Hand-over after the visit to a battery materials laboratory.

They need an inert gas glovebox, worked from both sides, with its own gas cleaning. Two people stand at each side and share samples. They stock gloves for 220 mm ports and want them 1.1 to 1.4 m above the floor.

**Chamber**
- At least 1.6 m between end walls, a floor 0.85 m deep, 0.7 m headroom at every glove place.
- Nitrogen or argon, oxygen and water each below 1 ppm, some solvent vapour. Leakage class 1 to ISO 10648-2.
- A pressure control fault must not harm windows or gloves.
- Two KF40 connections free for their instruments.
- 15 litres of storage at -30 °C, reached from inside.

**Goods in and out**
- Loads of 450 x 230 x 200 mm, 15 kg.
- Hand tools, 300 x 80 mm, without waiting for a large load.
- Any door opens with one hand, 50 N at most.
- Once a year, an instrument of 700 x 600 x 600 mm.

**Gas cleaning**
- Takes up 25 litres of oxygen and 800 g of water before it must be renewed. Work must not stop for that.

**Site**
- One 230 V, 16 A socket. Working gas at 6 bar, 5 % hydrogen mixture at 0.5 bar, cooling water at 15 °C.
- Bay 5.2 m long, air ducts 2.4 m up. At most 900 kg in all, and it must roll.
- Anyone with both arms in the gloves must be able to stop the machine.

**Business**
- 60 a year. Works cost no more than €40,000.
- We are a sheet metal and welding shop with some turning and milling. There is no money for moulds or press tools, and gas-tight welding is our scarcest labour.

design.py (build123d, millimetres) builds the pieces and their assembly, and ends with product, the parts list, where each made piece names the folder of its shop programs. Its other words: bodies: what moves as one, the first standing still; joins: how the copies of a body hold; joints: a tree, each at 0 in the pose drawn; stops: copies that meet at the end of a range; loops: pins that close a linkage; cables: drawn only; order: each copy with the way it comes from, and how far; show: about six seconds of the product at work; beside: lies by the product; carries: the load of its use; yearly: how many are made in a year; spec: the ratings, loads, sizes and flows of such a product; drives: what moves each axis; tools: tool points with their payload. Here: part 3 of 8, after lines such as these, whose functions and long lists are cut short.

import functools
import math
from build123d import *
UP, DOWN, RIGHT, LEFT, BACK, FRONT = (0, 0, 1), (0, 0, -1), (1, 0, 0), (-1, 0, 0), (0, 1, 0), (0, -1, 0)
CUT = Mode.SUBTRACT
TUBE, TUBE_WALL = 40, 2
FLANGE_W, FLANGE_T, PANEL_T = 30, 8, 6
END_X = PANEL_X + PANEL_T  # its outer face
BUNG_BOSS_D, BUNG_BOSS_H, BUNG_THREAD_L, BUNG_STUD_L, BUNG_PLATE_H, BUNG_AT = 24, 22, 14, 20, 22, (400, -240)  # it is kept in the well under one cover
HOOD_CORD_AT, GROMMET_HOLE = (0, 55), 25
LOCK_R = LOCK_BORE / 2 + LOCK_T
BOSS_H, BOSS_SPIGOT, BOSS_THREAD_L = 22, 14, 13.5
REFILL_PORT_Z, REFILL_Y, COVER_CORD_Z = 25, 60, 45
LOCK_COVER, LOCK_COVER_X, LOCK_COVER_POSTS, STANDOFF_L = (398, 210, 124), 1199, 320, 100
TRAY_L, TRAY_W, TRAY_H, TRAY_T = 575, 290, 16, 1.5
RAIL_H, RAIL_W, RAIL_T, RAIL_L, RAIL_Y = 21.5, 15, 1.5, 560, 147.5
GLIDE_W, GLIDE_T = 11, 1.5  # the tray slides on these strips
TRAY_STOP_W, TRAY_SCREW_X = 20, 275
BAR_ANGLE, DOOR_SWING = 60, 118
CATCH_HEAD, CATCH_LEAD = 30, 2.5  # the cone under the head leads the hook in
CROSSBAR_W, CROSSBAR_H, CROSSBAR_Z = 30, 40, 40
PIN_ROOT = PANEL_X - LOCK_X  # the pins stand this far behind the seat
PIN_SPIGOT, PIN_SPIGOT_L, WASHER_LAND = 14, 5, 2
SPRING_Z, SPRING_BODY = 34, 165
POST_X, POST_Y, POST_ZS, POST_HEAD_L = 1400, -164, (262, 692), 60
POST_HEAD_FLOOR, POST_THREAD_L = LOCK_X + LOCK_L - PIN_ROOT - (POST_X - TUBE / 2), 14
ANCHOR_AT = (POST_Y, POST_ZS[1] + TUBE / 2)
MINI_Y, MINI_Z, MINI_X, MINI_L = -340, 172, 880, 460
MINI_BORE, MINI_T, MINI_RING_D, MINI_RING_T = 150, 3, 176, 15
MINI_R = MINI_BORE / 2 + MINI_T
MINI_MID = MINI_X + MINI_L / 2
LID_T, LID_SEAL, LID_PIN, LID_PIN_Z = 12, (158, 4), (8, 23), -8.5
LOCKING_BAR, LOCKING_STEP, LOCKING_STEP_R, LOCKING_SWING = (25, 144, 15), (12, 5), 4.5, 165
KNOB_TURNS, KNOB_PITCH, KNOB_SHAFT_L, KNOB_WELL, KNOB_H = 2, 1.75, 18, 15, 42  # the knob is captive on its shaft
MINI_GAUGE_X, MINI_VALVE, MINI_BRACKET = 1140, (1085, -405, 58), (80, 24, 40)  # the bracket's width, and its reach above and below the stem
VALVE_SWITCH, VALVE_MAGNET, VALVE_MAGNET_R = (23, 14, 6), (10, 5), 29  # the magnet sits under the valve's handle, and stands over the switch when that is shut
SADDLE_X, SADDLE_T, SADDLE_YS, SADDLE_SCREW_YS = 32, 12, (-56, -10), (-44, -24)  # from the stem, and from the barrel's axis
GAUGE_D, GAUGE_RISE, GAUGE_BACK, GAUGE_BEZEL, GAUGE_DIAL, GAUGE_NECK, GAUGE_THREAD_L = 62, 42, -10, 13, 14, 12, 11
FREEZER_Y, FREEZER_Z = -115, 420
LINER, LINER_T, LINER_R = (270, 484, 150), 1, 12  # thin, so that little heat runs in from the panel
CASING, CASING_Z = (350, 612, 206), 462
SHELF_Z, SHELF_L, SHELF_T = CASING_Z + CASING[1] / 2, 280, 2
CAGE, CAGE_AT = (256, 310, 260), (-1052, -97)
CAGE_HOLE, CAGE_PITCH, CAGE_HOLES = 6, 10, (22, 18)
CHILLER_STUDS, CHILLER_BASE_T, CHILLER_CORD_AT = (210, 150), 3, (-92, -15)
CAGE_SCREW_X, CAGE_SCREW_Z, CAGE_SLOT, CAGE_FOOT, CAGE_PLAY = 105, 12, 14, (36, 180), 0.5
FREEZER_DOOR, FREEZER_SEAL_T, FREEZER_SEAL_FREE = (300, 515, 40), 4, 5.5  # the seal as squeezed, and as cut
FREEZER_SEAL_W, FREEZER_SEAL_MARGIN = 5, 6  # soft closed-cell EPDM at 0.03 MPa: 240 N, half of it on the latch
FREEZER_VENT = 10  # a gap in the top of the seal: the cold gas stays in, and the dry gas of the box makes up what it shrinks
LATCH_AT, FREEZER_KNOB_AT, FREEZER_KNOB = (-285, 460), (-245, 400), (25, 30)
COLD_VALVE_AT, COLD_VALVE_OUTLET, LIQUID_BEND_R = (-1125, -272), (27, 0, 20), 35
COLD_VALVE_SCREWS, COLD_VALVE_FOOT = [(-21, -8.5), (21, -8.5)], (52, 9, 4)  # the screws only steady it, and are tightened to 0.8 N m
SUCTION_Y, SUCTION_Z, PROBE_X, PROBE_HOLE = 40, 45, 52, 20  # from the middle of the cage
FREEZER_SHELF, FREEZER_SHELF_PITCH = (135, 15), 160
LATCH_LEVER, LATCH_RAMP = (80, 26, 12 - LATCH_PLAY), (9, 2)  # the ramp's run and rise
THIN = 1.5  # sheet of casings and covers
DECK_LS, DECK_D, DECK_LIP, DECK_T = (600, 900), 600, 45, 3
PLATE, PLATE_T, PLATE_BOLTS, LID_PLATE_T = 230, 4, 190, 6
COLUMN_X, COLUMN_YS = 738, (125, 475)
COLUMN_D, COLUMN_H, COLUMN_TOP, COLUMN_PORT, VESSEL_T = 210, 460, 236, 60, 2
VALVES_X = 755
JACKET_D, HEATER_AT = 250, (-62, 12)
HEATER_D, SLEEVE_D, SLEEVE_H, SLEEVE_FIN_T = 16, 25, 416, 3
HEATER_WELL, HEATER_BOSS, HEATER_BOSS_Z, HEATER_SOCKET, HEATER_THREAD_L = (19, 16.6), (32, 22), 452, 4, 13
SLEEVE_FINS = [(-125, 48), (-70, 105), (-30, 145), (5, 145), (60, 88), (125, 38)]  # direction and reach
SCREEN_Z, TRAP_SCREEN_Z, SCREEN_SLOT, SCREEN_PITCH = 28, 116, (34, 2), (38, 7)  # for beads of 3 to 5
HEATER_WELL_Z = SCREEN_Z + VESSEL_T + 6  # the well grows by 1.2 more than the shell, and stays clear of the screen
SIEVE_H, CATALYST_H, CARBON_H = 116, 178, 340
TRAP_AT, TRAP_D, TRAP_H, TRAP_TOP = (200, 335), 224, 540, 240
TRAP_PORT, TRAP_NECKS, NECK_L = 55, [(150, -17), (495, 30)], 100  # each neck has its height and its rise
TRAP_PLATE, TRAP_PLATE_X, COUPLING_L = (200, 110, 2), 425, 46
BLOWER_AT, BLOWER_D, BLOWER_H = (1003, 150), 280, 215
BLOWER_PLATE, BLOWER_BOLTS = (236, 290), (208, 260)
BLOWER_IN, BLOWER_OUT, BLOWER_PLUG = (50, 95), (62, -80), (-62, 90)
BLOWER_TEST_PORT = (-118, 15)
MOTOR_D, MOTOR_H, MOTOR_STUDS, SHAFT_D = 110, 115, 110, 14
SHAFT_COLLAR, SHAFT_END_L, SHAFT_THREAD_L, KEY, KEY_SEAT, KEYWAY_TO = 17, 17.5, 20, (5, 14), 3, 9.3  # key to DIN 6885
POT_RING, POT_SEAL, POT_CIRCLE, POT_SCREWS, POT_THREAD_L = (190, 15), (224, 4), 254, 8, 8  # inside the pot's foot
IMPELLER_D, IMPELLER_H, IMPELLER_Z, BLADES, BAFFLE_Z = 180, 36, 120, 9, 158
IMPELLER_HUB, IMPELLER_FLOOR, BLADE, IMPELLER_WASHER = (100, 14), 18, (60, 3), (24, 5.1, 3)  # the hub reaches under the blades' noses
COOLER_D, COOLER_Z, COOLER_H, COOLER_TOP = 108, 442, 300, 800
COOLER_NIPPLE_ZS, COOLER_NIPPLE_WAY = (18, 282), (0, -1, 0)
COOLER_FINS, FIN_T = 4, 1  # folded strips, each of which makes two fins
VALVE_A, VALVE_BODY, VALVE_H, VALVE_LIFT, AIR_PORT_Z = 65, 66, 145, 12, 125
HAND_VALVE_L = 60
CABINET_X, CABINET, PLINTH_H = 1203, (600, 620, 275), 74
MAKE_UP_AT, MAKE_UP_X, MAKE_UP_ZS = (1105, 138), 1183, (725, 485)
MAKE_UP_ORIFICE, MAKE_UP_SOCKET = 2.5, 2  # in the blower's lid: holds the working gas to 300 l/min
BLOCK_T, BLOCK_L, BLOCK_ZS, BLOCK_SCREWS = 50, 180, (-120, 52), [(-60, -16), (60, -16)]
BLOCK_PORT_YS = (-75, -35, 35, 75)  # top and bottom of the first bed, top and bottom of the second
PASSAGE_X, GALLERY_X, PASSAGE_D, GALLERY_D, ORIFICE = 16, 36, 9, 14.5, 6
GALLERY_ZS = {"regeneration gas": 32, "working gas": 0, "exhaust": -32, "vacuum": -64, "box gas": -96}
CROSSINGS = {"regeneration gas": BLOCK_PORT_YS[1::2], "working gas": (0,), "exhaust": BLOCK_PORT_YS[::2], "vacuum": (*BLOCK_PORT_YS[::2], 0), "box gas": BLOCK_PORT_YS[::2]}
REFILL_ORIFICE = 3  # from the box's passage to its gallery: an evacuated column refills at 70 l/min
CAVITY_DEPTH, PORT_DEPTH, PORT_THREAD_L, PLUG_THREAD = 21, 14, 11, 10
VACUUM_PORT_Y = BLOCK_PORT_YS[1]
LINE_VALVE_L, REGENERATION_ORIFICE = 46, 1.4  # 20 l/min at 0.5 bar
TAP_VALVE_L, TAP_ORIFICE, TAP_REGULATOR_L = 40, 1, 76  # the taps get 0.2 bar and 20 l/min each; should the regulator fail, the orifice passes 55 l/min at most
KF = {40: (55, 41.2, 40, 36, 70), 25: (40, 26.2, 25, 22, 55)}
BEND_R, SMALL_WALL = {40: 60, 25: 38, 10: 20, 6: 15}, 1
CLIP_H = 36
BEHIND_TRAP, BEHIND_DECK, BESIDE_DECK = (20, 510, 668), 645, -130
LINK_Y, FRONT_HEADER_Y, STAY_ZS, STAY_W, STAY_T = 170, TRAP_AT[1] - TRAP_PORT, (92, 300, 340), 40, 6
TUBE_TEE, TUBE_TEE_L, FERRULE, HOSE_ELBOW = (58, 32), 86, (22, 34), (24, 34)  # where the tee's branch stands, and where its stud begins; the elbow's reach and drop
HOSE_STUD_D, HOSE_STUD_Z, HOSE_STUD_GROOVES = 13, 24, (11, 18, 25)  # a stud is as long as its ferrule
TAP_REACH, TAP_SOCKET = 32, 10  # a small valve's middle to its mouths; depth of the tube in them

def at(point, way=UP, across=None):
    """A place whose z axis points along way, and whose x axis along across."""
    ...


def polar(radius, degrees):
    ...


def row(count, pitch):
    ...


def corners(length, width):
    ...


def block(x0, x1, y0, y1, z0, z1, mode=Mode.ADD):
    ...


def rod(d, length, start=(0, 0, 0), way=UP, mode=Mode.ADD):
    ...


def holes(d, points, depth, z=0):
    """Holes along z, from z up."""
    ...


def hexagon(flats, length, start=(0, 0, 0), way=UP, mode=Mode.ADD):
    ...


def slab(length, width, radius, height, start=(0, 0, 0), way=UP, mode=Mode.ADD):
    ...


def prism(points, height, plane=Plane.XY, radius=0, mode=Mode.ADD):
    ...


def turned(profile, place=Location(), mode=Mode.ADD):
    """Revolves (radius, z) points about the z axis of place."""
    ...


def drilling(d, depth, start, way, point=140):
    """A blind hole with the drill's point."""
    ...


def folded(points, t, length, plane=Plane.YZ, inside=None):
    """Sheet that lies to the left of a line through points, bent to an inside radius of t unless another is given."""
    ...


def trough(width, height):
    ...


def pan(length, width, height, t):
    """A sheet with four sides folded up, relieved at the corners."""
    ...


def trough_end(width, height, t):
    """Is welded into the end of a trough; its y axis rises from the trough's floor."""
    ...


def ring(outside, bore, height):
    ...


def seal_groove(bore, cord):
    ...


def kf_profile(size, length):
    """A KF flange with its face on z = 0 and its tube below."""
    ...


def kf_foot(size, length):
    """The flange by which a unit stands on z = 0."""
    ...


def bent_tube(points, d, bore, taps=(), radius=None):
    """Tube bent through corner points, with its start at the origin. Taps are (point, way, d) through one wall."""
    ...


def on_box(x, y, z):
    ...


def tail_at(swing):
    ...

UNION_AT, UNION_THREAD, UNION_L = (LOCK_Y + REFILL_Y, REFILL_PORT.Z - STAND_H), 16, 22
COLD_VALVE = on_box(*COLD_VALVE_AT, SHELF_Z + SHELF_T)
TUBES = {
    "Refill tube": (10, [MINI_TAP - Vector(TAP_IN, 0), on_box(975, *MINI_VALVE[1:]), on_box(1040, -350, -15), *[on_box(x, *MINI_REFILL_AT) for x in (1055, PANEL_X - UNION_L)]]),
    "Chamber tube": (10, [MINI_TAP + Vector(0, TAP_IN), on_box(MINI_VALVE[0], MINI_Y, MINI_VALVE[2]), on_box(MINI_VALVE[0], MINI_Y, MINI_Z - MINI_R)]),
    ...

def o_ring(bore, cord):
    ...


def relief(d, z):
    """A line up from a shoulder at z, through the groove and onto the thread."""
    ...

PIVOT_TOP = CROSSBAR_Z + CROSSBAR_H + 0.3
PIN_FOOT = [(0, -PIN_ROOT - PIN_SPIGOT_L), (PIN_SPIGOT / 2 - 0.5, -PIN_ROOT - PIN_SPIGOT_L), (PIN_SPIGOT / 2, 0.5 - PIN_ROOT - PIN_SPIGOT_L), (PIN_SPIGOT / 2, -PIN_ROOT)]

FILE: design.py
def make_pivot_pin():
    with BuildPart() as pin:
        turned([*PIN_FOOT, (14, -PIN_ROOT), (14, CROSSBAR_Z), (7.98, CROSSBAR_Z), (7.98, PIVOT_TOP - 0.3), (7.68, PIVOT_TOP), (5.9, PIVOT_TOP), (5.9, PIVOT_TOP + WASHER_LAND),
                *relief(12, PIVOT_TOP + WASHER_LAND), (6, PIVOT_TOP + 15), (5, PIVOT_TOP + 16), (0, PIVOT_TOP + 16)])
    return pin.part


def make_catch_pin():
    """Its head stands as far out as the pivot's washer, so that the crossbar lifts evenly against both."""
    head, neck, top = CATCH_HEAD / 2, CROSSBAR_Z - CATCH_LEAD, PIVOT_TOP + 9
    with BuildPart() as pin:
        turned([*PIN_FOOT, (11, -PIN_ROOT), (11, neck), (6, neck), (6, PIVOT_TOP), (11, PIVOT_TOP), (head, PIVOT_TOP + CATCH_LEAD), (head, top - 1), (head - 1, top), (0, top)])
    return pin.part


def tapped_post(low, high):
    with BuildPart() as post:
        rod(20, high - low, (0, 0, low))
        rod(6, POST_THREAD_L, (0, 0, high), DOWN, CUT)
    return post.part


def spring_eye():
    rod(16, 10, (0, 0, -5))
    block(0, 21, -5, 5, -5, 5)
    rod(8.1, 10, (0, 0, -5), mode=CUT)


def make_spring_tube():
    with BuildPart() as tube:
        spring_eye()
        rod(19, SPRING_BODY - 20, (20, 0, 0), RIGHT)
        rod(16, SPRING_BODY - 34, (24, 0, 0), RIGHT, CUT)
        rod(8.1, 10, (SPRING_BODY, 0, 0), LEFT, CUT)
    return tube.part


def make_spring_rod():
    reach = math.dist(ANCHOR_AT, tail_at(DOOR_SWING)) - SPRING_BODY + 10
    with BuildPart() as piston:
        spring_eye()
        rod(8, reach - 20, (20, 0, 0), RIGHT)
        rod(15.8, 8, (reach, 0, 0), RIGHT)
    return piston.part


def make_post_head():
    with BuildPart() as head:
        slab(TUBE, TUBE, 1, POST_HEAD_L)
        rod(20.1, POST_HEAD_L, (0, 0, POST_HEAD_FLOOR), mode=CUT)
    return head.part


def make_valve_cover():
    """Upside down, as it is folded."""
    with BuildPart() as cover:
        pan(*LOCK_COVER, THIN)
        rod(2 * LOCK_R + 4, LOCK_COVER[0], (-LOCK_COVER[0] / 2, 0, LOCK_R + STANDOFF_L + THIN), RIGHT, CUT)
        holes(6.6, [(x, 0) for x in row(2, LOCK_COVER_POSTS)], THIN)
        rod(GROMMET_HOLE, LOCK_COVER[1], (0, 0, COVER_CORD_Z), FRONT, CUT)
        slab(14, 2 * (LOCK_COVER[2] - STANDOFF_L + BOSS_H + REFILL_PORT_Z + 6), 6, LOCK_COVER[0], (0, -REFILL_Y, LOCK_COVER[2]), LEFT, CUT)  # drops over the balance tube
    return cover.part


def make_tray_rail():
    with BuildPart() as rail:
        folded([(RAIL_W, RAIL_H), (0, RAIL_H), (0, 0), (RAIL_W, 0)], RAIL_T, RAIL_L)
    return rail.part


def make_tray_glide():
    with BuildPart() as strip:
        block(-RAIL_L / 2, RAIL_L / 2, RAIL_W - GLIDE_W, RAIL_W, 0, GLIDE_T)
    return strip.part


def make_tray_stop():
    with BuildPart() as stop:
        block(-TRAY_STOP_W / 2, TRAY_STOP_W / 2, 7.5 - RAIL_Y, RAIL_Y - 7.5, -4, 0)
    return stop.part


def tray(length, width, height, screws=()):
    with BuildPart() as sheet:
        folded(trough(width, height), TRAY_T, length)
        if screws:
            holes(6.6, screws, TRAY_T)
    return sheet.part


def make_small_barrel():
    length = MINI_L - 2 * MINI_RING_T
    with BuildPart() as barrel:
        rod(2 * MINI_R, length, (-length / 2, 0, 0), RIGHT)
        rod(MINI_BORE, length, (-length / 2, 0, 0), RIGHT, CUT)
        rod(BOSS_SPIGOT + 0.2, MINI_R + 1, (MINI_GAUGE_X - MINI_MID, 0, 0), UP, CUT)
        rod(8, MINI_R + 1, (MINI_VALVE[0] - MINI_MID, 0, 0), DOWN, CUT)
    return barrel.part


def make_lid_seat():
    with BuildPart() as seat:
        turned([(MINI_BORE / 2, -MINI_RING_T), (MINI_RING_D / 2 - 3, -MINI_RING_T), (MINI_RING_D / 2, 1.5 - MINI_RING_T), (MINI_RING_D / 2, 0), (MINI_BORE / 2, 0)])
        rod(LID_PIN[0] + 0.1, MINI_RING_D, (0, -MINI_RING_D / 2, LID_PIN_Z), BACK, CUT)
    return seat.part


def make_lid():
    with BuildPart() as lid:
        turned([(7, -2.5), (7.6, -4), (MINI_BORE / 2 - 1.5, -4), (MINI_BORE / 2 - 0.2, -2), (MINI_BORE / 2 - 0.2, 0), (MINI_RING_D / 2, 0), (MINI_RING_D / 2, LID_T - 2), (MINI_RING_D / 2 - 2, LID_T), (7, LID_T)])
        seal_groove(*LID_SEAL)
    return lid.part


LOCKING_BAR_Z = LID_PIN_Z - LID_PIN[0] / 2 + LOCKING_STEP[1] - LOCKING_BAR[2]
SHAFT_GROOVE = (10.8, 2.6, 5.4)  # its root, and from where to where


def make_lid_shaft():
    shoulder, end, (root, low, high) = LOCKING_BAR_Z + LOCKING_BAR[2], LID_T + KNOB_SHAFT_L, SHAFT_GROOVE
    with BuildPart() as shaft:
        turned([(0, LOCKING_BAR_Z), (4.5, LOCKING_BAR_Z), (5, LOCKING_BAR_Z + 0.5), (5, shoulder), (6.96, shoulder), (6.96, low), (root / 2, low), (root / 2, high), (6.96, high),
                (6.96, LID_T - 2), *relief(12, LID_T - 2), (6, end - 1), (5, end), (0, end)])
        drilling(5, 15, (0, 0, end), DOWN)
        rod(6, 12, (0, 0, end), DOWN, CUT)
    return shaft.part


def make_locking_bar():
    """Undone, the knob jams against its screw and so turns the bar. The seat's pins stop that at the walls of its steps; the knob breaks free and draws the lid home."""
    (width, length, height), (reach, depth) = LOCKING_BAR, LOCKING_STEP
    with BuildPart() as bar:
        Box(width, length, height, align=(Align.CENTER, Align.CENTER, Align.MIN))
        for side in (-1, 1):
            slab(2 * width, 2 * reach, LOCKING_STEP_R, depth, (side * (width - LID_PIN[0] / 2), side * length / 2, height - depth), mode=CUT)
        holes(10.2, [(0, 0)], height)
    return bar.part


def star_grip():
    turned([(0, 0), (13, 0), (13, 19), (31.5, 25), (31.5, 37), (26, KNOB_H), (0, KNOB_H)])
    holes(20, [polar(35, k * 360 / 7) for k in range(7)], KNOB_H)


KNOB_THREAD_L = KNOB_SHAFT_L - KNOB_TURNS * KNOB_PITCH


def make_star_knob():
    with BuildPart() as knob:
        star_grip()
        rod(12, KNOB_THREAD_L, mode=CUT)
        rod(KNOB_WELL, KNOB_H, (0, 0, KNOB_THREAD_L), mode=CUT)
    return knob.part


def make_knob_screw():
    with BuildPart() as screw:
        turned([(0, -10), (3, -10), (3, 0), (6.8, 0), (6.8, 1.2), (5, 1.2), (4.2, 2.4), (2.6, 3.3), (0, 3.3)])
        hexagon(4, 2.1, (0, 0, 3.3), DOWN, CUT)
    return screw.part


def make_bung_knob():
    with BuildPart() as knob:
        star_grip()
        rod(12, BUNG_STUD_L, way=DOWN)
    return knob.part


def make_swivel_knob():
    return make_bung_knob()


MINI_BRACKET_Y = MINI_VALVE[1] - 15


def make_valve_bracket():
    """The valve's stem is at the origin; the upper flange is screwed under the saddle."""
    (width, top, foot), barrel = MINI_BRACKET, MINI_Y - MINI_BRACKET_Y
    with BuildPart() as bracket:
        folded([(barrel + SADDLE_YS[1], top), (-2, top), (-2, -foot)], 2, width)
        chamfer(bracket.edges().filter_by(Axis.Y).group_by(Axis.Z)[0], 14)
        rod(16.5, 2, way=FRONT, mode=CUT)
        holes(7, [(SADDLE_X, barrel + y) for y in SADDLE_SCREW_YS], 2, top - 2)
    return bracket.part


def make_valve_switch():
    """Closes its contact while the handle's magnet stands over it"""
    with BuildPart() as switch:
        slab(*VALVE_SWITCH[:2], 1, VALVE_SWITCH[2])
    return switch.part


def make_valve_magnet():
    return ring(VALVE_MAGNET[0], 0, VALVE_MAGNET[1])


SADDLE_FOOT = MINI_VALVE[2] + MINI_BRACKET[1] - MINI_Z


def make_valve_saddle():
    """The barrel's axis is the origin"""
    with BuildPart() as saddle:
        block(*SADDLE_YS, SADDLE_FOOT, SADDLE_FOOT + 26, -SADDLE_T / 2, SADDLE_T / 2)
        Cylinder(MINI_R, SADDLE_T, mode=CUT)
        for y in SADDLE_SCREW_YS:
            rod(6, 10, (y, SADDLE_FOOT, 0), BACK, CUT)
    return saddle.part


# ---- Freezer

def make_freezer_liner():
    """One of two halves, which are welded gas-tight to each other, to the back and into the panel. The evaporator's bends lie round its corners."""
    with BuildPart() as half:
        folded(trough(LINER[1], LINER[0] / 2), LINER_T, LINER[2] - LINER_T, inside=LINER_R - LINER_T)
    return half.part


def make_liner_back():
    with BuildPart() as back:
        slab(*LINER[:2], LINER_R, LINER_T)
    return back.part


def make_freezer_door():
    with BuildPart() as door:
        folded(trough(*FREEZER_DOOR[::2]), THIN, FREEZER_DOOR[1], Plane.XZ)
    return door.part


def make_freezer_door_end():
    return trough_end(*FREEZER_DOOR[::2], THIN)


def make_casing_floor():
    return trough_end(*CASING[::2], THIN)


def make_freezer_casing():
    """Open at the top, on y = 0, where the chiller shelf closes it."""
    with BuildPart() as casing:
        folded(trough(*CASING[::2]), THIN, CASING[1], Plane.XZ.offset(CASING[1] / 2))
    return casing.part


CHILLER = on_box(*CAGE_AT, SHELF_Z + SHELF_T)
LIQUID_END, SUCTION_END = (TUBES[name][1][-1] - CHILLER for name in ("Liquid line", "Evaporator"))
PROBE, PROBE_L = CHILLER + Vector(PROBE_X, SUCTION_Y), SHELF_Z + SHELF_T - FREEZER_Z - LINER[1] / 2
FOAM_AT = on_box(-END_X, FREEZER_Y, FREEZER_Z)


def make_freezer_foam():
    route = TUBES["Evaporator"][1]
    channel = bent_tube(route, 7, 0, radius=BEND_R[6])
    with BuildPart() as foam:
        block(THIN - CASING[2], 0, THIN - CASING[0] / 2, CASING[0] / 2 - THIN, SHELF_Z - CASING[1] + THIN - FREEZER_Z, SHELF_Z - FREEZER_Z)
        chamfer(foam.faces().sort_by(Axis.X)[0].edges(), THIN)
        slab(*LINER[:2], LINER_R, LINER[2] - PANEL_T, way=LEFT, mode=CUT)
        add(channel.moved(Pos(route[0] - FOAM_AT)), mode=CUT)
        rod(6.2, PROBE_L, PROBE - FOAM_AT, DOWN, CUT)
    return foam.part


def make_door_foam():
    with BuildPart() as foam:
        Box(*[size - 2 * THIN for size in FREEZER_DOOR], align=(Align.CENTER, Align.CENTER, Align.MIN))
        chamfer(foam.faces().sort_by(Axis.Z)[0].edges(), THIN)
    return foam.part


def make_freezer_shelf():
    """Upside down, as it is folded."""
    with BuildPart() as shelf:
        folded(trough(LINER[0] - 2 * LINER_T, FREEZER_SHELF[1]), THIN, FREEZER_SHELF[0])
    return shelf.part


def make_freezer_probe():
    """Its plug closes the hole through which the foam is poured; its tip stands on the liner."""
    with BuildPart() as probe:
        rod(6, PROBE_L, way=DOWN)
        rod(PROBE_HOLE - 0.3, SHELF_T, way=DOWN)
        rod(PROBE_HOLE + 6, 5)
        rod(10, 16)
    return probe.part


VALVE_SCREW_SPOTS = [COLD_VALVE + Vector(spot) for spot in COLD_VALVE_SCREWS]


def on_shelf(spot):
    return -END_X - spot.X, FREEZER_Y - spot.Y

def make_chiller_shelf():
    """Its x axis runs out from the end panel; the gussets start where the casing ends."""
    overhang = SHELF_L - CASING[2]
    with BuildPart() as shelf:
        folded([(CASING[0] / 2, -42), (CASING[0] / 2, SHELF_T), (-CASING[0] / 2, SHELF_T), (-CASING[0] / 2, -42)], SHELF_T, overhang, Plane.YZ.offset(CASING[2] + overhang / 2))
        block(0, SHELF_L, 3 * SHELF_T - CASING[0] / 2, CASING[0] / 2 - 3 * SHELF_T, 0, SHELF_T)
        block(0, CASING[2] - SHELF_T, -CASING[0] / 2, CASING[0] / 2, 0, SHELF_T)
        prism([(CASING[2] + 6, -42), (SHELF_L, -42), (SHELF_L, -12)], CASING[0], Plane.XZ.offset(-CASING[0] / 2), mode=CUT)
        for d, spot in (*[(4, spot) for spot in VALVE_SCREW_SPOTS], (8, COLD_VALVE + Vector(COLD_VALVE_OUTLET)), (8, CHILLER + SUCTION_END), (PROBE_HOLE, PROBE),
                        (GROMMET_HOLE, CHILLER + Vector(CHILLER_CORD_AT))):
            holes(d, [on_shelf(spot)], SHELF_T)
    return shelf.part


def make_chiller_cage():
    """Upside down, as it is folded. With its four screws out it slides off, away from the box; the open slot passes the liquid line."""
    with BuildPart() as cage:
        folded(trough(*CAGE[1:]), THIN, CAGE[0])
        with BuildSketch():
            with Locations((CAGE[0] / 2, -LIQUID_END.Y)):
                SlotCenterToCenter(CAGE[0] - 2 * LIQUID_END.X, CAGE_SLOT)
        extrude(amount=THIN, mode=CUT)
        for x in row(2, 2 * CAGE_SCREW_X):
            rod(6.6, CAGE[1], (x, -CAGE[1] / 2, CAGE[2] - CAGE_SCREW_Z), BACK, CUT)
        with Locations(*[(x, 0, 140 + z) for x in row(CAGE_HOLES[0], CAGE_PITCH) for z in row(CAGE_HOLES[1], CAGE_PITCH)]):
            Box(CAGE_HOLE, 2 * CAGE[1], CAGE_HOLE, mode=CUT)
    return cage.part


def cage_wall(bottom, play=0):
    """Its y axis runs down from under the cage's top."""
    with BuildSketch() as outline:
        with Locations((0, play)):
            Rectangle(CAGE[1] - 2 * (THIN + play), bottom - play, align=(Align.CENTER, Align.MIN))
        fillet(outline.vertices().group_by(Axis.Y)[0], THIN + 0.5)
        with Locations(*[(0, 125 - THIN + y) for y in row(20, 11)]):
            Rectangle(CAGE[1] - 50, 5, mode=CUT)
    extrude(outline.sketch, THIN)


def make_cage_end():
    with BuildPart() as end:
        cage_wall(CAGE[2] - THIN)
    return end.part


def make_cage_back():
    """Closes the cage toward the box, and stays when that comes off; its foot lies under two of the unit's nuts"""
    sole, (reach, width) = CAGE[2] - THIN - CHILLER_BASE_T, CAGE_FOOT
    with BuildPart() as back:
        cage_wall(sole - 2 * THIN, CAGE_PLAY)
        folded([(sole, THIN - reach), (sole, THIN), (sole - 4 * THIN, THIN)], THIN, width)
        for x in row(2, CHILLER_STUDS[1]):
            rod(8, THIN, (x, sole, THIN - (CAGE[0] - CHILLER_STUDS[0]) / 2), FRONT, CUT)
    return back.part


def make_condensing_unit():
    x, y = CAGE[0] / 2 - 8, CAGE[1] / 2 - THIN
    with BuildPart() as unit:
        block(-x, x, -y, y, 0, 22)
        block(-x, x, 10 - y, y - 10, CHILLER_BASE_T, 22, CUT)
        turned([(0, 3), (55, 3), (78, 30), (80, 110), (70, 150), (40, 170), (0, 174)], Pos(0, -55))  # compressor
        block(-x, x, 95, y - 10, 3, 235)  # condenser
        rod(190, 40, (0, 95, 130), FRONT)  # fan ring
        rod(180, 38, (0, 55, 130), BACK, CUT)
        rod(70, 60, (0, 95, 130), FRONT)
        rod(10, 90, (LIQUID_END.X, LIQUID_END.Y, LIQUID_END.Z + 8), DOWN)
        rod(6.1, 8, LIQUID_END, mode=CUT)
        rod(10, 33, SUCTION_END - Vector(0, 0, 8))  # suction stub
        rod(8, 40, SUCTION_END + Vector(0, 0, 19), (-SUCTION_END.X, -55 - SUCTION_Y, 0))
        rod(6.1, 8, SUCTION_END, DOWN, CUT)
        block(-108, -55, -55, 0, 50, 110)  # start relay and thermostat
        holes(PROBE_HOLE + 10, [(SUCTION_END.X, SUCTION_Y), (PROBE_X, SUCTION_Y), CHILLER_CORD_AT], CHILLER_BASE_T)
        holes(8, corners(*CHILLER_STUDS), CHILLER_BASE_T)
        for screw_x in row(2, 2 * CAGE_SCREW_X):
            for way in (FRONT, BACK):
                rod(6, 10, (screw_x, -way[1] * y, CAGE_SCREW_Z), way, CUT)
    return unit.part


def make_expansion_valve():
    with BuildPart() as valve:
        turned([(0, 0), (12, 0), (17, 8), (17, 44), (10, 50), (0, 50)])
        rod(8, COLD_VALVE_OUTLET[0], (0, 0, COLD_VALVE_OUTLET[2] + 6), RIGHT)
        rod(10, 20, Vector(COLD_VALVE_OUTLET) - Vector(0, 0, 8))
        rod(6.1, 8, COLD_VALVE_OUTLET, DOWN, CUT)
        slab(*COLD_VALVE_FOOT[:2], 4, COLD_VALVE_FOOT[2], (0, COLD_VALVE_SCREWS[0][1], 0))
        holes(4.5, COLD_VALVE_SCREWS, COLD_VALVE_FOOT[2])
        rod(6.1, 8, (0, 0, 42), mode=CUT)
        rod(6.1, 9, (-9, 0, 36), LEFT, CUT)
    return valve.part


def make_charging_valve():
    with BuildPart() as valve:
        rod(12, 44, (0, 0, 8), DOWN)
        hexagon(15, 18, (0, 0, -30), DOWN)
        rod(6.1, 8, mode=CUT)
    return valve.part


def make_freezer_door_back():
    """Glass laminate keeps the cold off the steel skin. It is bonded in with epoxy all round, and shuts the foam in"""
    with BuildPart() as back:
        Box(*[size - 2 * THIN for size in FREEZER_DOOR[:2]], THIN, align=(Align.CENTER, Align.CENTER, Align.MIN))
    return back.part


def make_freezer_seal():
    with BuildPart() as seal:
        for out, mode in ((FREEZER_SEAL_MARGIN + FREEZER_SEAL_W, Mode.ADD), (FREEZER_SEAL_MARGIN, CUT)):
            slab(LINER[0] + 2 * out, LINER[1] + 2 * out, LINER_R + out, FREEZER_SEAL_FREE, way=DOWN, mode=mode)
        block(-FREEZER_VENT / 2, FREEZER_VENT / 2, 0, LINER[1], -FREEZER_SEAL_FREE, 0, CUT)
    return seal.part


def make_freezer_knob():
    """A ball on a neck, so that gloved fingers get behind it."""
    d, height = FREEZER_KNOB
    with BuildPart() as knob:
        turned([(0, 0), (9, 0), (9, 2), (5.5, 6), (5.5, height), (0, height)])
        with Locations((0, 0, height)):
            Sphere(d / 2)
        rod(6, 14, mode=CUT)
        rod(8, 1.2, mode=CUT)
    return knob.part


def latch_section():
    (_, width, height), (run, rise) = LATCH_LEVER, LATCH_RAMP
    half = [(width / 2 - run, 0), (width / 2, rise), (width / 2, height)]
    return half + [(-y, z) for y, z in half[::-1]]


def make_latch_lever():
    """The ramps along its underside ride up on the door and draw it onto the seal, with 2.5 N m at most."""
    length, width, height = LATCH_LEVER
    with BuildPart() as lever:
        prism(latch_section(), length, Plane.YZ.offset(-length / 2))
        slab(length, width, LATCH_RAMP[0], height, mode=Mode.INTERSECT)
        holes(8.1, [(0, 0)], height)
    return lever.part


# ---- Purifier

DECK_XS = (DECK_LS[0] / 2, DECK_LS[0] + DECK_LS[1] / 2)
PLINTH_X = CABINET_X + CABINET[2] / 2
TRAP_BOLTS = [(TRAP_AT[0] + x, TRAP_AT[1] + y) for x, y in corners(PLATE_BOLTS, PLATE_BOLTS)]
COLUMN_BOLTS = [(COLUMN_X + x, middle + y) for middle in COLUMN_YS for x, y in corners(PLATE_BOLTS, PLATE_BOLTS)]
POT_BOLTS = [(BLOWER_AT[0] + x, BLOWER_AT[1] + y) for x, y in corners(*BLOWER_BOLTS)]
POT_HOLES = [polar(POT_CIRCLE / 2, (k + 0.5) * 360 / POT_SCREWS) for k in range(POT_SCREWS)]
POT_CLAMP_HOLES = [polar(POT_RING[0] / 2 + 8, angle) for angle in (0, 90, 180, 270)]  # hold the ring on the mill
DECK_TIE_YS, DECK_TIE_Z = row(2, 300), 28
SPARE_DECK_HOLES = [(70, 25), (545, 25), (545, 175), (345, 565)]


def deck(k, bolts, d, others):
    """Upside down, as it is folded."""
    with BuildPart() as sheet:
        pan(DECK_LS[k], DECK_D, DECK_LIP, DECK_T)
        holes(9, [(x - DECK_XS[k], DECK_D / 2 - y) for x, y in bolts], DECK_T)
        holes(d, [(x - DECK_XS[k], DECK_D / 2 - y) for x, y in others], DECK_T)
        for y in DECK_TIE_YS:
            rod(9, DECK_LS[k], (0, y, DECK_TIE_Z), LEFT if k else RIGHT, CUT)
    return sheet.part


def make_vessel_base():
    with BuildPart() as plate:
        slab(PLATE, PLATE, 10, PLATE_T)
        holes(9, corners(PLATE_BOLTS, PLATE_BOLTS), PLATE_T)
    return plate.part


def vessel_top(flats, port, port_x=0, heater=None):
    with BuildPart() as plate:
        with BuildSketch():
            RegularPolygon(flats / 2, 8, major_radius=False, rotation=22.5)
        extrude(amount=LID_PLATE_T)
        holes(KF[40][3], [(port_x, -port)], LID_PLATE_T)
        holes(KF[40][2] + 0.2, [(port_x, port)], LID_PLATE_T)  # the dip tube comes through, and is welded from above
        if heater:
            holes(HEATER_BOSS[0] + 0.2, [heater], LID_PLATE_T)
    return plate.part


NECKS = [Pos(-TRAP_D / 2, 0, z) * Rot(0, rise - 90, 0) * Pos(0, 0, -18) for z, rise in TRAP_NECKS]


def make_trap_shell():
    with BuildPart() as shell:
        add(ring(TRAP_D, TRAP_BORE, TRAP_H))
        with Locations(*NECKS):
            rod(KF[40][2] + 0.2, NECK_L, mode=CUT)
    return shell.part


COLUMN_BORE, TRAP_BORE = COLUMN_D - 2 * VESSEL_T, TRAP_D - 2 * VESSEL_T
COLUMN_DIP, TRAP_DIP = (VALVES_X - COLUMN_X, COLUMN_PORT), (0, TRAP_PORT)  # the gas sinks through the bed and rises in the dip tube


def screen(bore, dip, *wells):
    """Carries a bed, and is left whole under a heater's sleeve"""
    half = Vector(SCREEN_SLOT[0] / 2, 0)
    grid = [Vector(x, y) for x in row(5, SCREEN_PITCH[0]) for y in row(29, SCREEN_PITCH[1])]
    clear = lambda p: p.length < bore / 2 - 5 and (p - Vector(dip)).length > KF[40][2] / 2 + 6 and all((p - Vector(well)).length > HEATER_WELL[0] for well in wells)
    with BuildPart() as plate:
        with BuildSketch():
            Circle(bore / 2 - 0.1)
            with Locations(dip):
                Circle(KF[40][2] / 2 + 0.1, mode=CUT)
            with Locations(*[spot for spot in grid if all(map(clear, (spot - half, spot, spot + half)))]):
                Rectangle(*SCREEN_SLOT, mode=CUT)
        extrude(amount=VESSEL_T)
    return plate.part


def finned(height, room=0, mode=Mode.ADD):
    with BuildSketch(Plane((*HEATER_AT, 0))) as section:
        Circle(SLEEVE_D / 2 + room)
        for angle, reach in SLEEVE_FINS:
            Rectangle(reach + room, SLEEVE_FIN_T + 2 * room, rotation=angle, align=(Align.MIN, Align.CENTER))
    extrude(section.sketch, height, mode=mode)


def make_heater_sleeve():
    """Slides over the well, and leads the heat out to its fins among the beads. It is reamed once they are welded on"""
    return ring(SLEEVE_D, HEATER_WELL[0] + 0.3, SLEEVE_H)


def heater_fin(reach):
    """Sheet that is welded to the sleeve by one edge; reach counts from the sleeve's axis."""
    with BuildPart() as fin:
        block(SLEEVE_D / 2, reach, -SLEEVE_FIN_T / 2, SLEEVE_FIN_T / 2, 0, SLEEVE_H)
    return fin.part


def make_heater_well():
    """Hangs from its boss and slides in the sleeve as it grows; the heater is changed with the column shut"""
    return ring(*HEATER_WELL, HEATER_BOSS_Z + HEATER_SOCKET - HEATER_WELL_Z)


def make_heater_well_cap():
    """Is welded into the foot of the well, which is then tested for leaks on the bench"""
    return ring(HEATER_WELL[1] - 0.1, 0, VESSEL_T)


def make_heater_boss():
    """Holds the heater's thread M20 x 1.5 in line with the well, and locates the column's top"""
    d, height = HEATER_BOSS
    with BuildPart() as boss:
        add(ring(d, 18.5, height))
        rod(20, HEATER_THREAD_L, (0, 0, height), DOWN, CUT)
        rod(HEATER_WELL[0] + 0.1, HEATER_SOCKET, mode=CUT)
    return boss.part


def bed(height):
    """A layer of loose beads that is poured round the sleeve; drawn and put in as one body"""
    with BuildPart() as beads:
        rod(COLUMN_BORE, height)
        holes(KF[40][2], [COLUMN_DIP], height)
        finned(height, 0.5, CUT)
    return beads.part


def make_carbon_bed():
    """Pellets that are poured in and let out through the trap's two necks, drawn as one body"""
    with BuildPart() as pellets:
        rod(TRAP_BORE, CARBON_H, (0, 0, TRAP_SCREEN_Z + VESSEL_T))
        holes(KF[40][2], [TRAP_DIP], TRAP_H)
        with Locations(NECKS[0]):
            rod(KF[40][2] + 0.2, NECK_L, mode=CUT)
    return pellets.part


def make_column_jacket():
    seams = (0, 22, 120, 215, 310, 390, 435, COLUMN_H)
    with BuildPart() as jacket:
        with BuildSketch(Plane.XZ):
            with BuildLine():
                for low, high in zip(seams, seams[1:]):
                    ThreePointArc((JACKET_D / 2 - 4, low), (JACKET_D / 2, (low + high) / 2), (JACKET_D / 2 - 4, high))
                Polyline((JACKET_D / 2 - 4, COLUMN_H), (COLUMN_D / 2, COLUMN_H), (COLUMN_D / 2, 0), (JACKET_D / 2 - 4, 0))
            make_face()
        revolve(axis=Axis.Z)
    return jacket.part


def make_column_heater():
    with BuildPart() as heater:
        rod(HEATER_D, COLUMN_H - 30, way=DOWN)
        rod(20, 10, way=DOWN)
        hexagon(30, 6)
        slab(56, 52, 4, 40, (0, 0, 6))
    return heater.part


def make_blower_base():
    with BuildPart() as plate:
        slab(*BLOWER_PLATE, 10, PLATE_T)
        rod(BLOWER_D + 4, PLATE_T)
        holes(9, corners(*BLOWER_BOLTS), PLATE_T)
        holes(6.6, POT_HOLES, PLATE_T)
    return plate.part


def make_blower_ring():
    """The pot is screwed down by it, outside the O-ring, and lifts off the motor for service"""
    with BuildPart() as flange:
        add(ring(BLOWER_D - 2 * VESSEL_T - 0.2, *POT_RING))
        seal_groove(*POT_SEAL)
        holes(6, POT_HOLES, POT_THREAD_L)
        holes(6.6, POT_CLAMP_HOLES, POT_RING[1])
    return flange.part


def make_blower_o_ring():
    return o_ring(*POT_SEAL)


MAKE_UP_PORT = (MAKE_UP_AT[0] - BLOWER_AT[0], MAKE_UP_AT[1] - BLOWER_AT[1])


def make_blower_lid():
    with BuildPart() as lid:
        rod(BLOWER_D, LID_PLATE_T)
        holes(KF[40][2] + 0.2, [BLOWER_IN, BLOWER_OUT], LID_PLATE_T)
        holes(20, [BLOWER_PLUG], LID_PLATE_T)
        holes(PLUG_THREAD, [BLOWER_TEST_PORT], LID_PLATE_T)
        holes(MAKE_UP_ORIFICE, [MAKE_UP_PORT], LID_PLATE_T)
        drilling(10.2, MAKE_UP_SOCKET, (*MAKE_UP_PORT, LID_PLATE_T), DOWN, 118)
    return lid.part


def make_blower_baffle():
    """Parts the suction side above from the pressure side below"""
    with BuildPart() as baffle:
        add(ring(BLOWER_D - 2 * VESSEL_T - 0.2, 60, VESSEL_T))
        holes(KF[40][2] + 0.2, [BLOWER_OUT], VESSEL_T)
        holes(GROMMET_HOLE, [BLOWER_PLUG], VESSEL_T)
    return baffle.part


def make_blower_motor():
    with BuildPart() as motor:
        slab(MOTOR_STUDS + 22, MOTOR_STUDS + 22, 10, 4)
        rod(MOTOR_D, MOTOR_H)
        rod(SHAFT_COLLAR + 0.1, 100, (0, 0, MOTOR_H), DOWN, CUT)
        holes(8, corners(MOTOR_STUDS, MOTOR_STUDS), 4)
    return motor.part


KEY_PLACE = at((SHAFT_D / 2 - KEY_SEAT, 0, IMPELLER_Z + SHAFT_END_L / 2), RIGHT, UP)
SHAFT_TOP = IMPELLER_Z + SHAFT_END_L


def make_shaft_key():
    with BuildPart() as key:
        with BuildSketch():
            SlotOverall(*KEY[::-1])
        extrude(amount=KEY[0])
    return key.part


def make_blower_shaft():
    """The screw in its end draws the impeller onto the shoulder, which sets the gap to the baffle."""
    with BuildPart() as shaft:
        turned([(0, MOTOR_H - 100), (SHAFT_COLLAR / 2, MOTOR_H - 100), (SHAFT_COLLAR / 2, IMPELLER_Z), (SHAFT_D / 2, IMPELLER_Z), (SHAFT_D / 2, SHAFT_TOP - 0.5), (SHAFT_D / 2 - 0.5, SHAFT_TOP), (0, SHAFT_TOP)])  # j6 in H7
        rod(5, SHAFT_THREAD_L, (0, 0, SHAFT_TOP), DOWN, CUT)
        add(make_shaft_key().moved(KEY_PLACE), mode=CUT)
    return shaft.part


def make_impeller_washer():
    return ring(*IMPELLER_WASHER)


def make_impeller():
    hub, under = IMPELLER_HUB[0] / 2, IMPELLER_HUB[1]
    with BuildPart() as impeller:
        turned([(SHAFT_D / 2, 0), (hub, 0), (hub, under), (IMPELLER_D / 2, under), (IMPELLER_D / 2, IMPELLER_FLOOR), (SHAFT_D / 2, IMPELLER_FLOOR)])
        with BuildSketch(Plane.XY.offset(IMPELLER_FLOOR)):
            with PolarLocations((IMPELLER_D - BLADE[0]) / 2 - 1, BLADES):
                SlotOverall(*BLADE)
        extrude(amount=IMPELLER_H - IMPELLER_FLOOR)
        block(0, KEYWAY_TO, -KEY[0] / 2, KEY[0] / 2, 0, IMPELLER_FLOOR, CUT)  # it is balanced with its key, to G6.3
    return impeller.part


def make_blower_plug():
    with BuildPart() as plug:
        rod(20, 10, way=DOWN)
        slab(34, 34, 4, 4)
        for spot in corners(25, 25):
            rod(5.5, 6.5, spot)  # screws
        rod(26, 42)
        with Locations((0, 0, 42)):
            Sphere(14)
        rod(24, 45, (0, 0, 42), BACK)
    return plug.part


def make_cooler_shell():
    with BuildPart() as shell:
        add(ring(COOLER_D, COOLER_D - 2 * VESSEL_T, COOLER_H))
        for z in COOLER_NIPPLE_ZS:
            rod(8, COOLER_D, (0, 0, z), COOLER_NIPPLE_WAY, CUT)
    return shell.part


def make_cooler_fin():
    """A strip folded to a V, whose two edges are bonded into the cooler tube with heat-conducting epoxy"""
    tip, half = KF[40][3] / 2 - 0.13, 90 / COOLER_FINS
    with BuildPart() as fin:
        folded([polar(tip, half), (0, 0), polar(tip, -half)], FIN_T, COOLER_H, Plane.XY.offset(COOLER_H / 2))
    return fin.part


def make_pipe_stay():
    """Reaches out from the deck's lip to the clips of both pipes to the box."""
    (low, knee, high), face = STAY_ZS, BESIDE_DECK + CLIP_H
    with BuildPart() as stay:
        folded([(face, high), (face, knee), (-STAY_T, knee), (-STAY_T, low)], STAY_T, STAY_W, Plane.XZ.offset(-LINK_Y))
        block(face, face + STAY_T, LINK_Y - STAY_W / 2, FRONT_HEADER_Y + STAY_W / 2, high - STAY_W / 2, high + STAY_W / 2)
    return stay.part


def hose_stud(place):
    """The hose is crimped into its grooves."""
    r, length = HOSE_STUD_D / 2, FERRULE[1]
    grooves = [(r - deep, z + along) for z in HOSE_STUD_GROOVES for deep, along in ((0, 0), (0.6, 0), (0.6, 2), (0, 2))]
    turned([(0, 0), (r, 0), *grooves, (r, length - 1.5), (r - 0.8, length), (0, length)], place)


def make_hose_nipple():
    with BuildPart() as nipple:
        rod(7.9, 1.5, way=DOWN)
        rod(HOSE_STUD_D, HOSE_STUD_Z)
        hexagon(19, 12, (0, 0, HOSE_STUD_Z), DOWN)
        hose_stud(Pos(0, 0, HOSE_STUD_Z))
        rod(6, HOSE_STUD_Z + FERRULE[1] + 2, (0, 0, -2), mode=CUT)
    return nipple.part


def make_hose_tail():
    """Takes a tube in its cutting ring, and a hose on its stud."""
    with BuildPart() as tail:
        rod(15, HOSE_STUD_Z)
        hexagon(19, 12)
        hexagon(17, 7, (0, 0, HOSE_STUD_Z), DOWN)
        hose_stud(Pos(0, 0, HOSE_STUD_Z))
        rod(7, HOSE_STUD_Z + FERRULE[1], mode=CUT)
        rod(10, TAP_SOCKET, mode=CUT)
    return tail.part


def make_tube_tee():
    """A tube leaves along z, and a hose from the stud along x."""
    (branch, height), end = TUBE_TEE, TUBE_TEE_L
    with BuildPart() as tee:
        rod(7.9, 1.5, way=DOWN)
        rod(13, end)
        for z in (22, end - 14):
            hexagon(19, 14, (0, 0, z))
        block(-8, 8, -8, 8, branch - 10, branch + 10)
        rod(13, height, (0, 0, branch), RIGHT)
        hexagon(19, 12, (height, 0, branch), LEFT)
        hose_stud(at((height, 0, branch), RIGHT))
        rod(6, end + 2, (0, 0, -2), mode=CUT)
        rod(6, height + FERRULE[1], (0, 0, branch), RIGHT, CUT)
        rod(10, TAP_SOCKET, (0, 0, end), DOWN, CUT)
    return tee.part


def ferrule(bore, place=Location()):
    outside, length = FERRULE[0] / 2, FERRULE[1]
    turned([(bore / 2, 0), (outside - 2, 0), (outside, 2), (outside, length), (9, length), (9, 6), (bore / 2, 6)], place)
    with Locations(place * Pos(0, 0, length / 2 + 3)):
        with PolarLocations(outside, 8):
            Box(1, 8, length - 10, mode=CUT)  # the marks of the crimping jaws


def make_hose_ferrule():
    with BuildPart() as shell:
        ferrule(HOSE_STUD_D)
    return shell.part


def make_hose_elbow():
    """Its standpipe runs along z, its ferrule along x."""
    reach, drop = HOSE_ELBOW
    with BuildPart() as elbow:
        add(bent_tube([(0, 0, 0), (0, 0, drop), (reach, 0, drop)], 10, 7, radius=15))
        ferrule(6, at((reach, 0, drop), RIGHT))
        hose_stud(at((reach, 0, drop), RIGHT))
        rod(7, FERRULE[1], (reach, 0, drop), RIGHT, CUT)
    return elbow.part


def hose_clip(hose, nipple):
    """Drawn with the wall of the hose that it squeezes onto its nipple"""
    with BuildPart() as clip:
        rod(hose + 2, 9)
        block(hose / 2 - 1, hose / 2 + 7, -7, 7, 0, 9)
        hexagon(7, 7, (hose / 2 + 3, 7, 4.5), BACK)
        rod(nipple, 9, mode=CUT)
    return clip.part


def make_hose_clip():
    return hose_clip(18, 13)


def make_nozzle_clip():
    return hose_clip(30, 20)


VALVE_SEAT_Z, VALVE_SEAM_Z = 40, 118


def make_angle_valve():
    with BuildPart() as valve:
        slab(VALVE_BODY, VALVE_BODY, 5, VALVE_SEAM_Z - 34, (0, 0, 34))
        chamfer(valve.faces().sort_by(Axis.Z)[-1].edges(), 1.5)
        slab(VALVE_BODY, VALVE_BODY, 5, VALVE_H - VALVE_SEAM_Z, (0, 0, VALVE_SEAM_Z))  # the actuator's cap
        kf_foot(40, 34)
        turned(kf_profile(40, VALVE_A - VALVE_BODY / 2), at((VALVE_A, 0, VALVE_A), RIGHT))
        turned([(0, 0), (18, 0), (18, VALVE_SEAT_Z), (29, VALVE_SEAT_Z), (29, 92), (5.05, 92), (5.05, 120 + VALVE_LIFT), (0, 120 + VALVE_LIFT)], mode=CUT)
        rod(KF[40][3], VALVE_A, (0, 0, VALVE_A), RIGHT, CUT)
    return valve.part


def make_valve_poppet():
    with BuildPart() as poppet:
        rod(44, 6, (0, 0, VALVE_SEAT_Z))
        rod(10, 120 - VALVE_SEAT_Z, (0, 0, VALVE_SEAT_Z))
    return poppet.part


def make_valve_pilot():
    with BuildPart() as pilot:
        slab(VALVE_BODY + 2, VALVE_BODY + 2, 4, 32)
        chamfer(pilot.faces().sort_by(Axis.Z)[-1].edges(), 2)
        turned([(0, 0), (14, 0), (14, 50), (10, 62), (10, 76), (0, 76)], at((VALVE_BODY / 2, 0, 16), RIGHT))  # plug
        for r, z in ((12.5, 4), (12.5, 14), (8.5, 66)):  # beside its coupling ring and its gland nut
            turned([(r, z), (15, z), (15, z + 1.5), (r, z + 1.5)], at((VALVE_BODY / 2, 0, 16), RIGHT), CUT)
        for x, y in ((-22, 22), (0, 0), (22, -22)):  # screws
            rod(8, 1.5, (x, y, 32), DOWN, CUT)
            rod(6, 2, (x, y, 30.5))
            block(x - 3, x + 3, y - 0.5, y + 0.5, 31.5, 32.5, CUT)
    return pilot.part


def make_hand_valve():
    """The flow runs along z, the stem along x."""
    with BuildPart() as valve:
        for way in (UP, DOWN):
            turned(kf_profile(40, 20), at(Vector(way) * HAND_VALVE_L / 2, way))
        Cylinder(31, HAND_VALVE_L - 34)
        rod(26, 42, way=RIGHT)
        Cylinder(KF[40][3] / 2, HAND_VALVE_L, mode=CUT)
        rod(8.1, 66, (-24, 0, 0), RIGHT, CUT)
    return valve.part


def make_hand_valve_lever():
    """Drawn shut: the disc lies across the bore, the lever across the pipe."""
    with BuildPart() as lever:
        Cylinder(KF[40][3] / 2 - 0.2, 3)
        rod(8, 66, (-24, 0, 0), RIGHT)
        turned([(0, 0), (16, 0), (16, 18), (12, 24), (0, 24)], at((42, 0, 0), RIGHT))
        rod(9, 55, (56, 0, 0), BACK)
        with Locations((56, 58, 0)):
            Sphere(11)
    return lever.part


def make_trap_valve_plate():
    with BuildPart() as plate:
        slab(*TRAP_PLATE[:2], 5, TRAP_PLATE[2])
        holes(16.5, [(-TRAP_PORT, 0)], TRAP_PLATE[2])
        holes(GAUGE_D + 1.5, [(TRAP_PORT, 0)], TRAP_PLATE[2])
    return plate.part


SOLENOIDS = [(0, y, GALLERY_ZS[gallery]) for gallery, ys in CROSSINGS.items() for y in ys]
PURGE_PORTS = [(0, y, 0) for y in BLOCK_PORT_YS]
VACUUM_PORT = (0, VACUUM_PORT_Y, GALLERY_ZS["vacuum"])
REFILL_LINK = (0, 0, GALLERY_ZS["box gas"])
# Each drilling: its mouth, its way in, its depth
GALLERIES = [((GALLERY_X, BLOCK_L / 2, GALLERY_ZS[gallery]), FRONT, (BLOCK_L + ORIFICE) / 2 - min(ys)) for gallery, ys in CROSSINGS.items()]
PLUGGED = [((PASSAGE_X, y, BLOCK_ZS[k % 2]), (UP, DOWN)[k % 2], abs(BLOCK_ZS[k % 2])) for k, y in enumerate(BLOCK_PORT_YS)]
PRESSURE_PORTS = [((PASSAGE_X, 0, BLOCK_ZS[0]), UP, GALLERY_ZS["vacuum"] - BLOCK_ZS[0]), ((PASSAGE_X, 0, BLOCK_ZS[1]), DOWN, BLOCK_ZS[1] - GALLERY_ZS["working gas"])]


def make_valve_block():
    with BuildPart() as manifold:
        block(0, BLOCK_T, -BLOCK_L / 2, BLOCK_L / 2, *BLOCK_ZS)
        cavities = [(mouth, RIGHT, CAVITY_DEPTH) for mouth in [*PURGE_PORTS, VACUUM_PORT, REFILL_LINK, *SOLENOIDS]]
        for mouth, way, depth in cavities + GALLERIES + [(mouth, way, PORT_DEPTH) for mouth, way, _ in PRESSURE_PORTS]:
            drilling(GALLERY_D, depth, mouth, way)
            rod(UNION_THREAD, PORT_THREAD_L, mouth, way, CUT)
        for mouth, way, depth in PLUGGED + PRESSURE_PORTS:
            drilling(PASSAGE_D, depth, mouth, way)
        for mouth, way, _ in PLUGGED:
            rod(PLUG_THREAD, PORT_THREAD_L, mouth, way, CUT)
        for mouth in SOLENOIDS:
            rod(ORIFICE, GALLERY_X, mouth, RIGHT, CUT)
        rod(PASSAGE_D, GALLERY_X, VACUUM_PORT, RIGHT, CUT)
        rod(REFILL_ORIFICE, GALLERY_X, REFILL_LINK, RIGHT, CUT)
        for spot in BLOCK_SCREWS:
            rod(6, PORT_THREAD_L, (BLOCK_T, *spot), LEFT, CUT)
    return manifold.part


def make_block_solenoid():
    """Drawn shut: its nose stands in the orifice."""
    with BuildPart() as valve:
        rod(ORIFICE - 0.1, CAVITY_DEPTH + 5, way=DOWN)
        rod(9, CAVITY_DEPTH, way=DOWN)
        rod(UNION_THREAD, 8, way=DOWN)
        hexagon(22, 7)
        slab(28, 28, 5, 32, (0, 0, 7))  # coil
        hexagon(12, 5, (0, 0, 39))
    return valve.part


def line_valve():
    """Screws into a gallery, and takes a tube in its cutting ring."""
    rod(UNION_THREAD, 8, way=DOWN)
    hexagon(22, LINE_VALVE_L - 16)
    rod(15, LINE_VALVE_L)
    hexagon(19, 12, (0, 0, LINE_VALVE_L), DOWN)
    rod(10, TAP_SOCKET, (0, 0, LINE_VALVE_L), DOWN, CUT)


def make_flow_restrictor():
    with BuildPart() as restrictor:
        line_valve()
        rod(REGENERATION_ORIFICE, LINE_VALVE_L, mode=CUT)
        rod(8, 8, way=DOWN, mode=CUT)
        rod(8, LINE_VALVE_L, (0, 0, 3), mode=CUT)
    return restrictor.part


def make_check_valve():
    """Keeps air out of a hot column."""
    with BuildPart() as valve:
        line_valve()
        rod(8, LINE_VALVE_L, (0, 0, -8), mode=CUT)
    return valve.part


def make_safety_valve():
    """Closes the passage to a column, ahead of all its solenoids, and blows off downward."""
    with BuildPart() as valve:
        rod(PLUG_THREAD, 8, way=DOWN)
        hexagon(17, 8)
        rod(16, 36)
        rod(6, 16, (0, 0, -8), mode=CUT)
        rod(8, 10, (0, 0, 36), DOWN, CUT)
    return valve.part


def screw_plug(d, head):
    with BuildPart() as plug:
        rod(d, 8, way=DOWN)
        rod(head, 3)
        hexagon(d / 2, 5, (0, 0, 3), DOWN, CUT)
    return plug.part


def make_screw_plug():
    return screw_plug(PLUG_THREAD, 14)


def make_gallery_plug():
    return screw_plug(UNION_THREAD, 21)


DISTRIBUTOR_ZS, DISTRIBUTOR_PORT, TAP_OUTLETS = [40 + 14 * k for k in range(5)], (22, 0, 122), row(2, 14)


def make_gas_distributor():
    """The working gas comes in at the far end; the outlets point along x."""
    length = DISTRIBUTOR_PORT[2] + 14
    with BuildPart() as distributor:
        rod(UNION_THREAD, 8, way=DOWN)
        hexagon(22, 7)
        slab(20, 20, 3, length)
        hexagon(19, 16, (0, 0, length))
        for z in DISTRIBUTOR_ZS:
            rod(12, 22, (0, 0, z), RIGHT)
            rod(6, 22, (0, 0, z), RIGHT, CUT)
        rod(16, 22, DISTRIBUTOR_PORT, LEFT)
        rod(6, 22, DISTRIBUTOR_PORT, LEFT, CUT)
        rod(PLUG_THREAD, PORT_THREAD_L, DISTRIBUTOR_PORT, LEFT, CUT)
        rod(10, length + 24, (0, 0, -8), mode=CUT)
    return distributor.part


def make_tap_valve():
    """Shuts the gas to both taps off. The gas runs along z, and the coil stands along x."""
    with BuildPart() as valve:
        rod(PLUG_THREAD, 8, way=DOWN)
        hexagon(14, 8)
        slab(22, 22, 2, TAP_VALVE_L - 8, (0, 0, 8))
        slab(22, 28, 4, 30, (11, 0, TAP_VALVE_L / 2 + 4), RIGHT)  # coil
        rod(6, 22, (0, 0, -8), mode=CUT)
        rod(TAP_ORIFICE, TAP_VALVE_L, mode=CUT)
        rod(PLUG_THREAD, PORT_THREAD_L, (0, 0, TAP_VALVE_L), DOWN, CUT)
    return valve.part
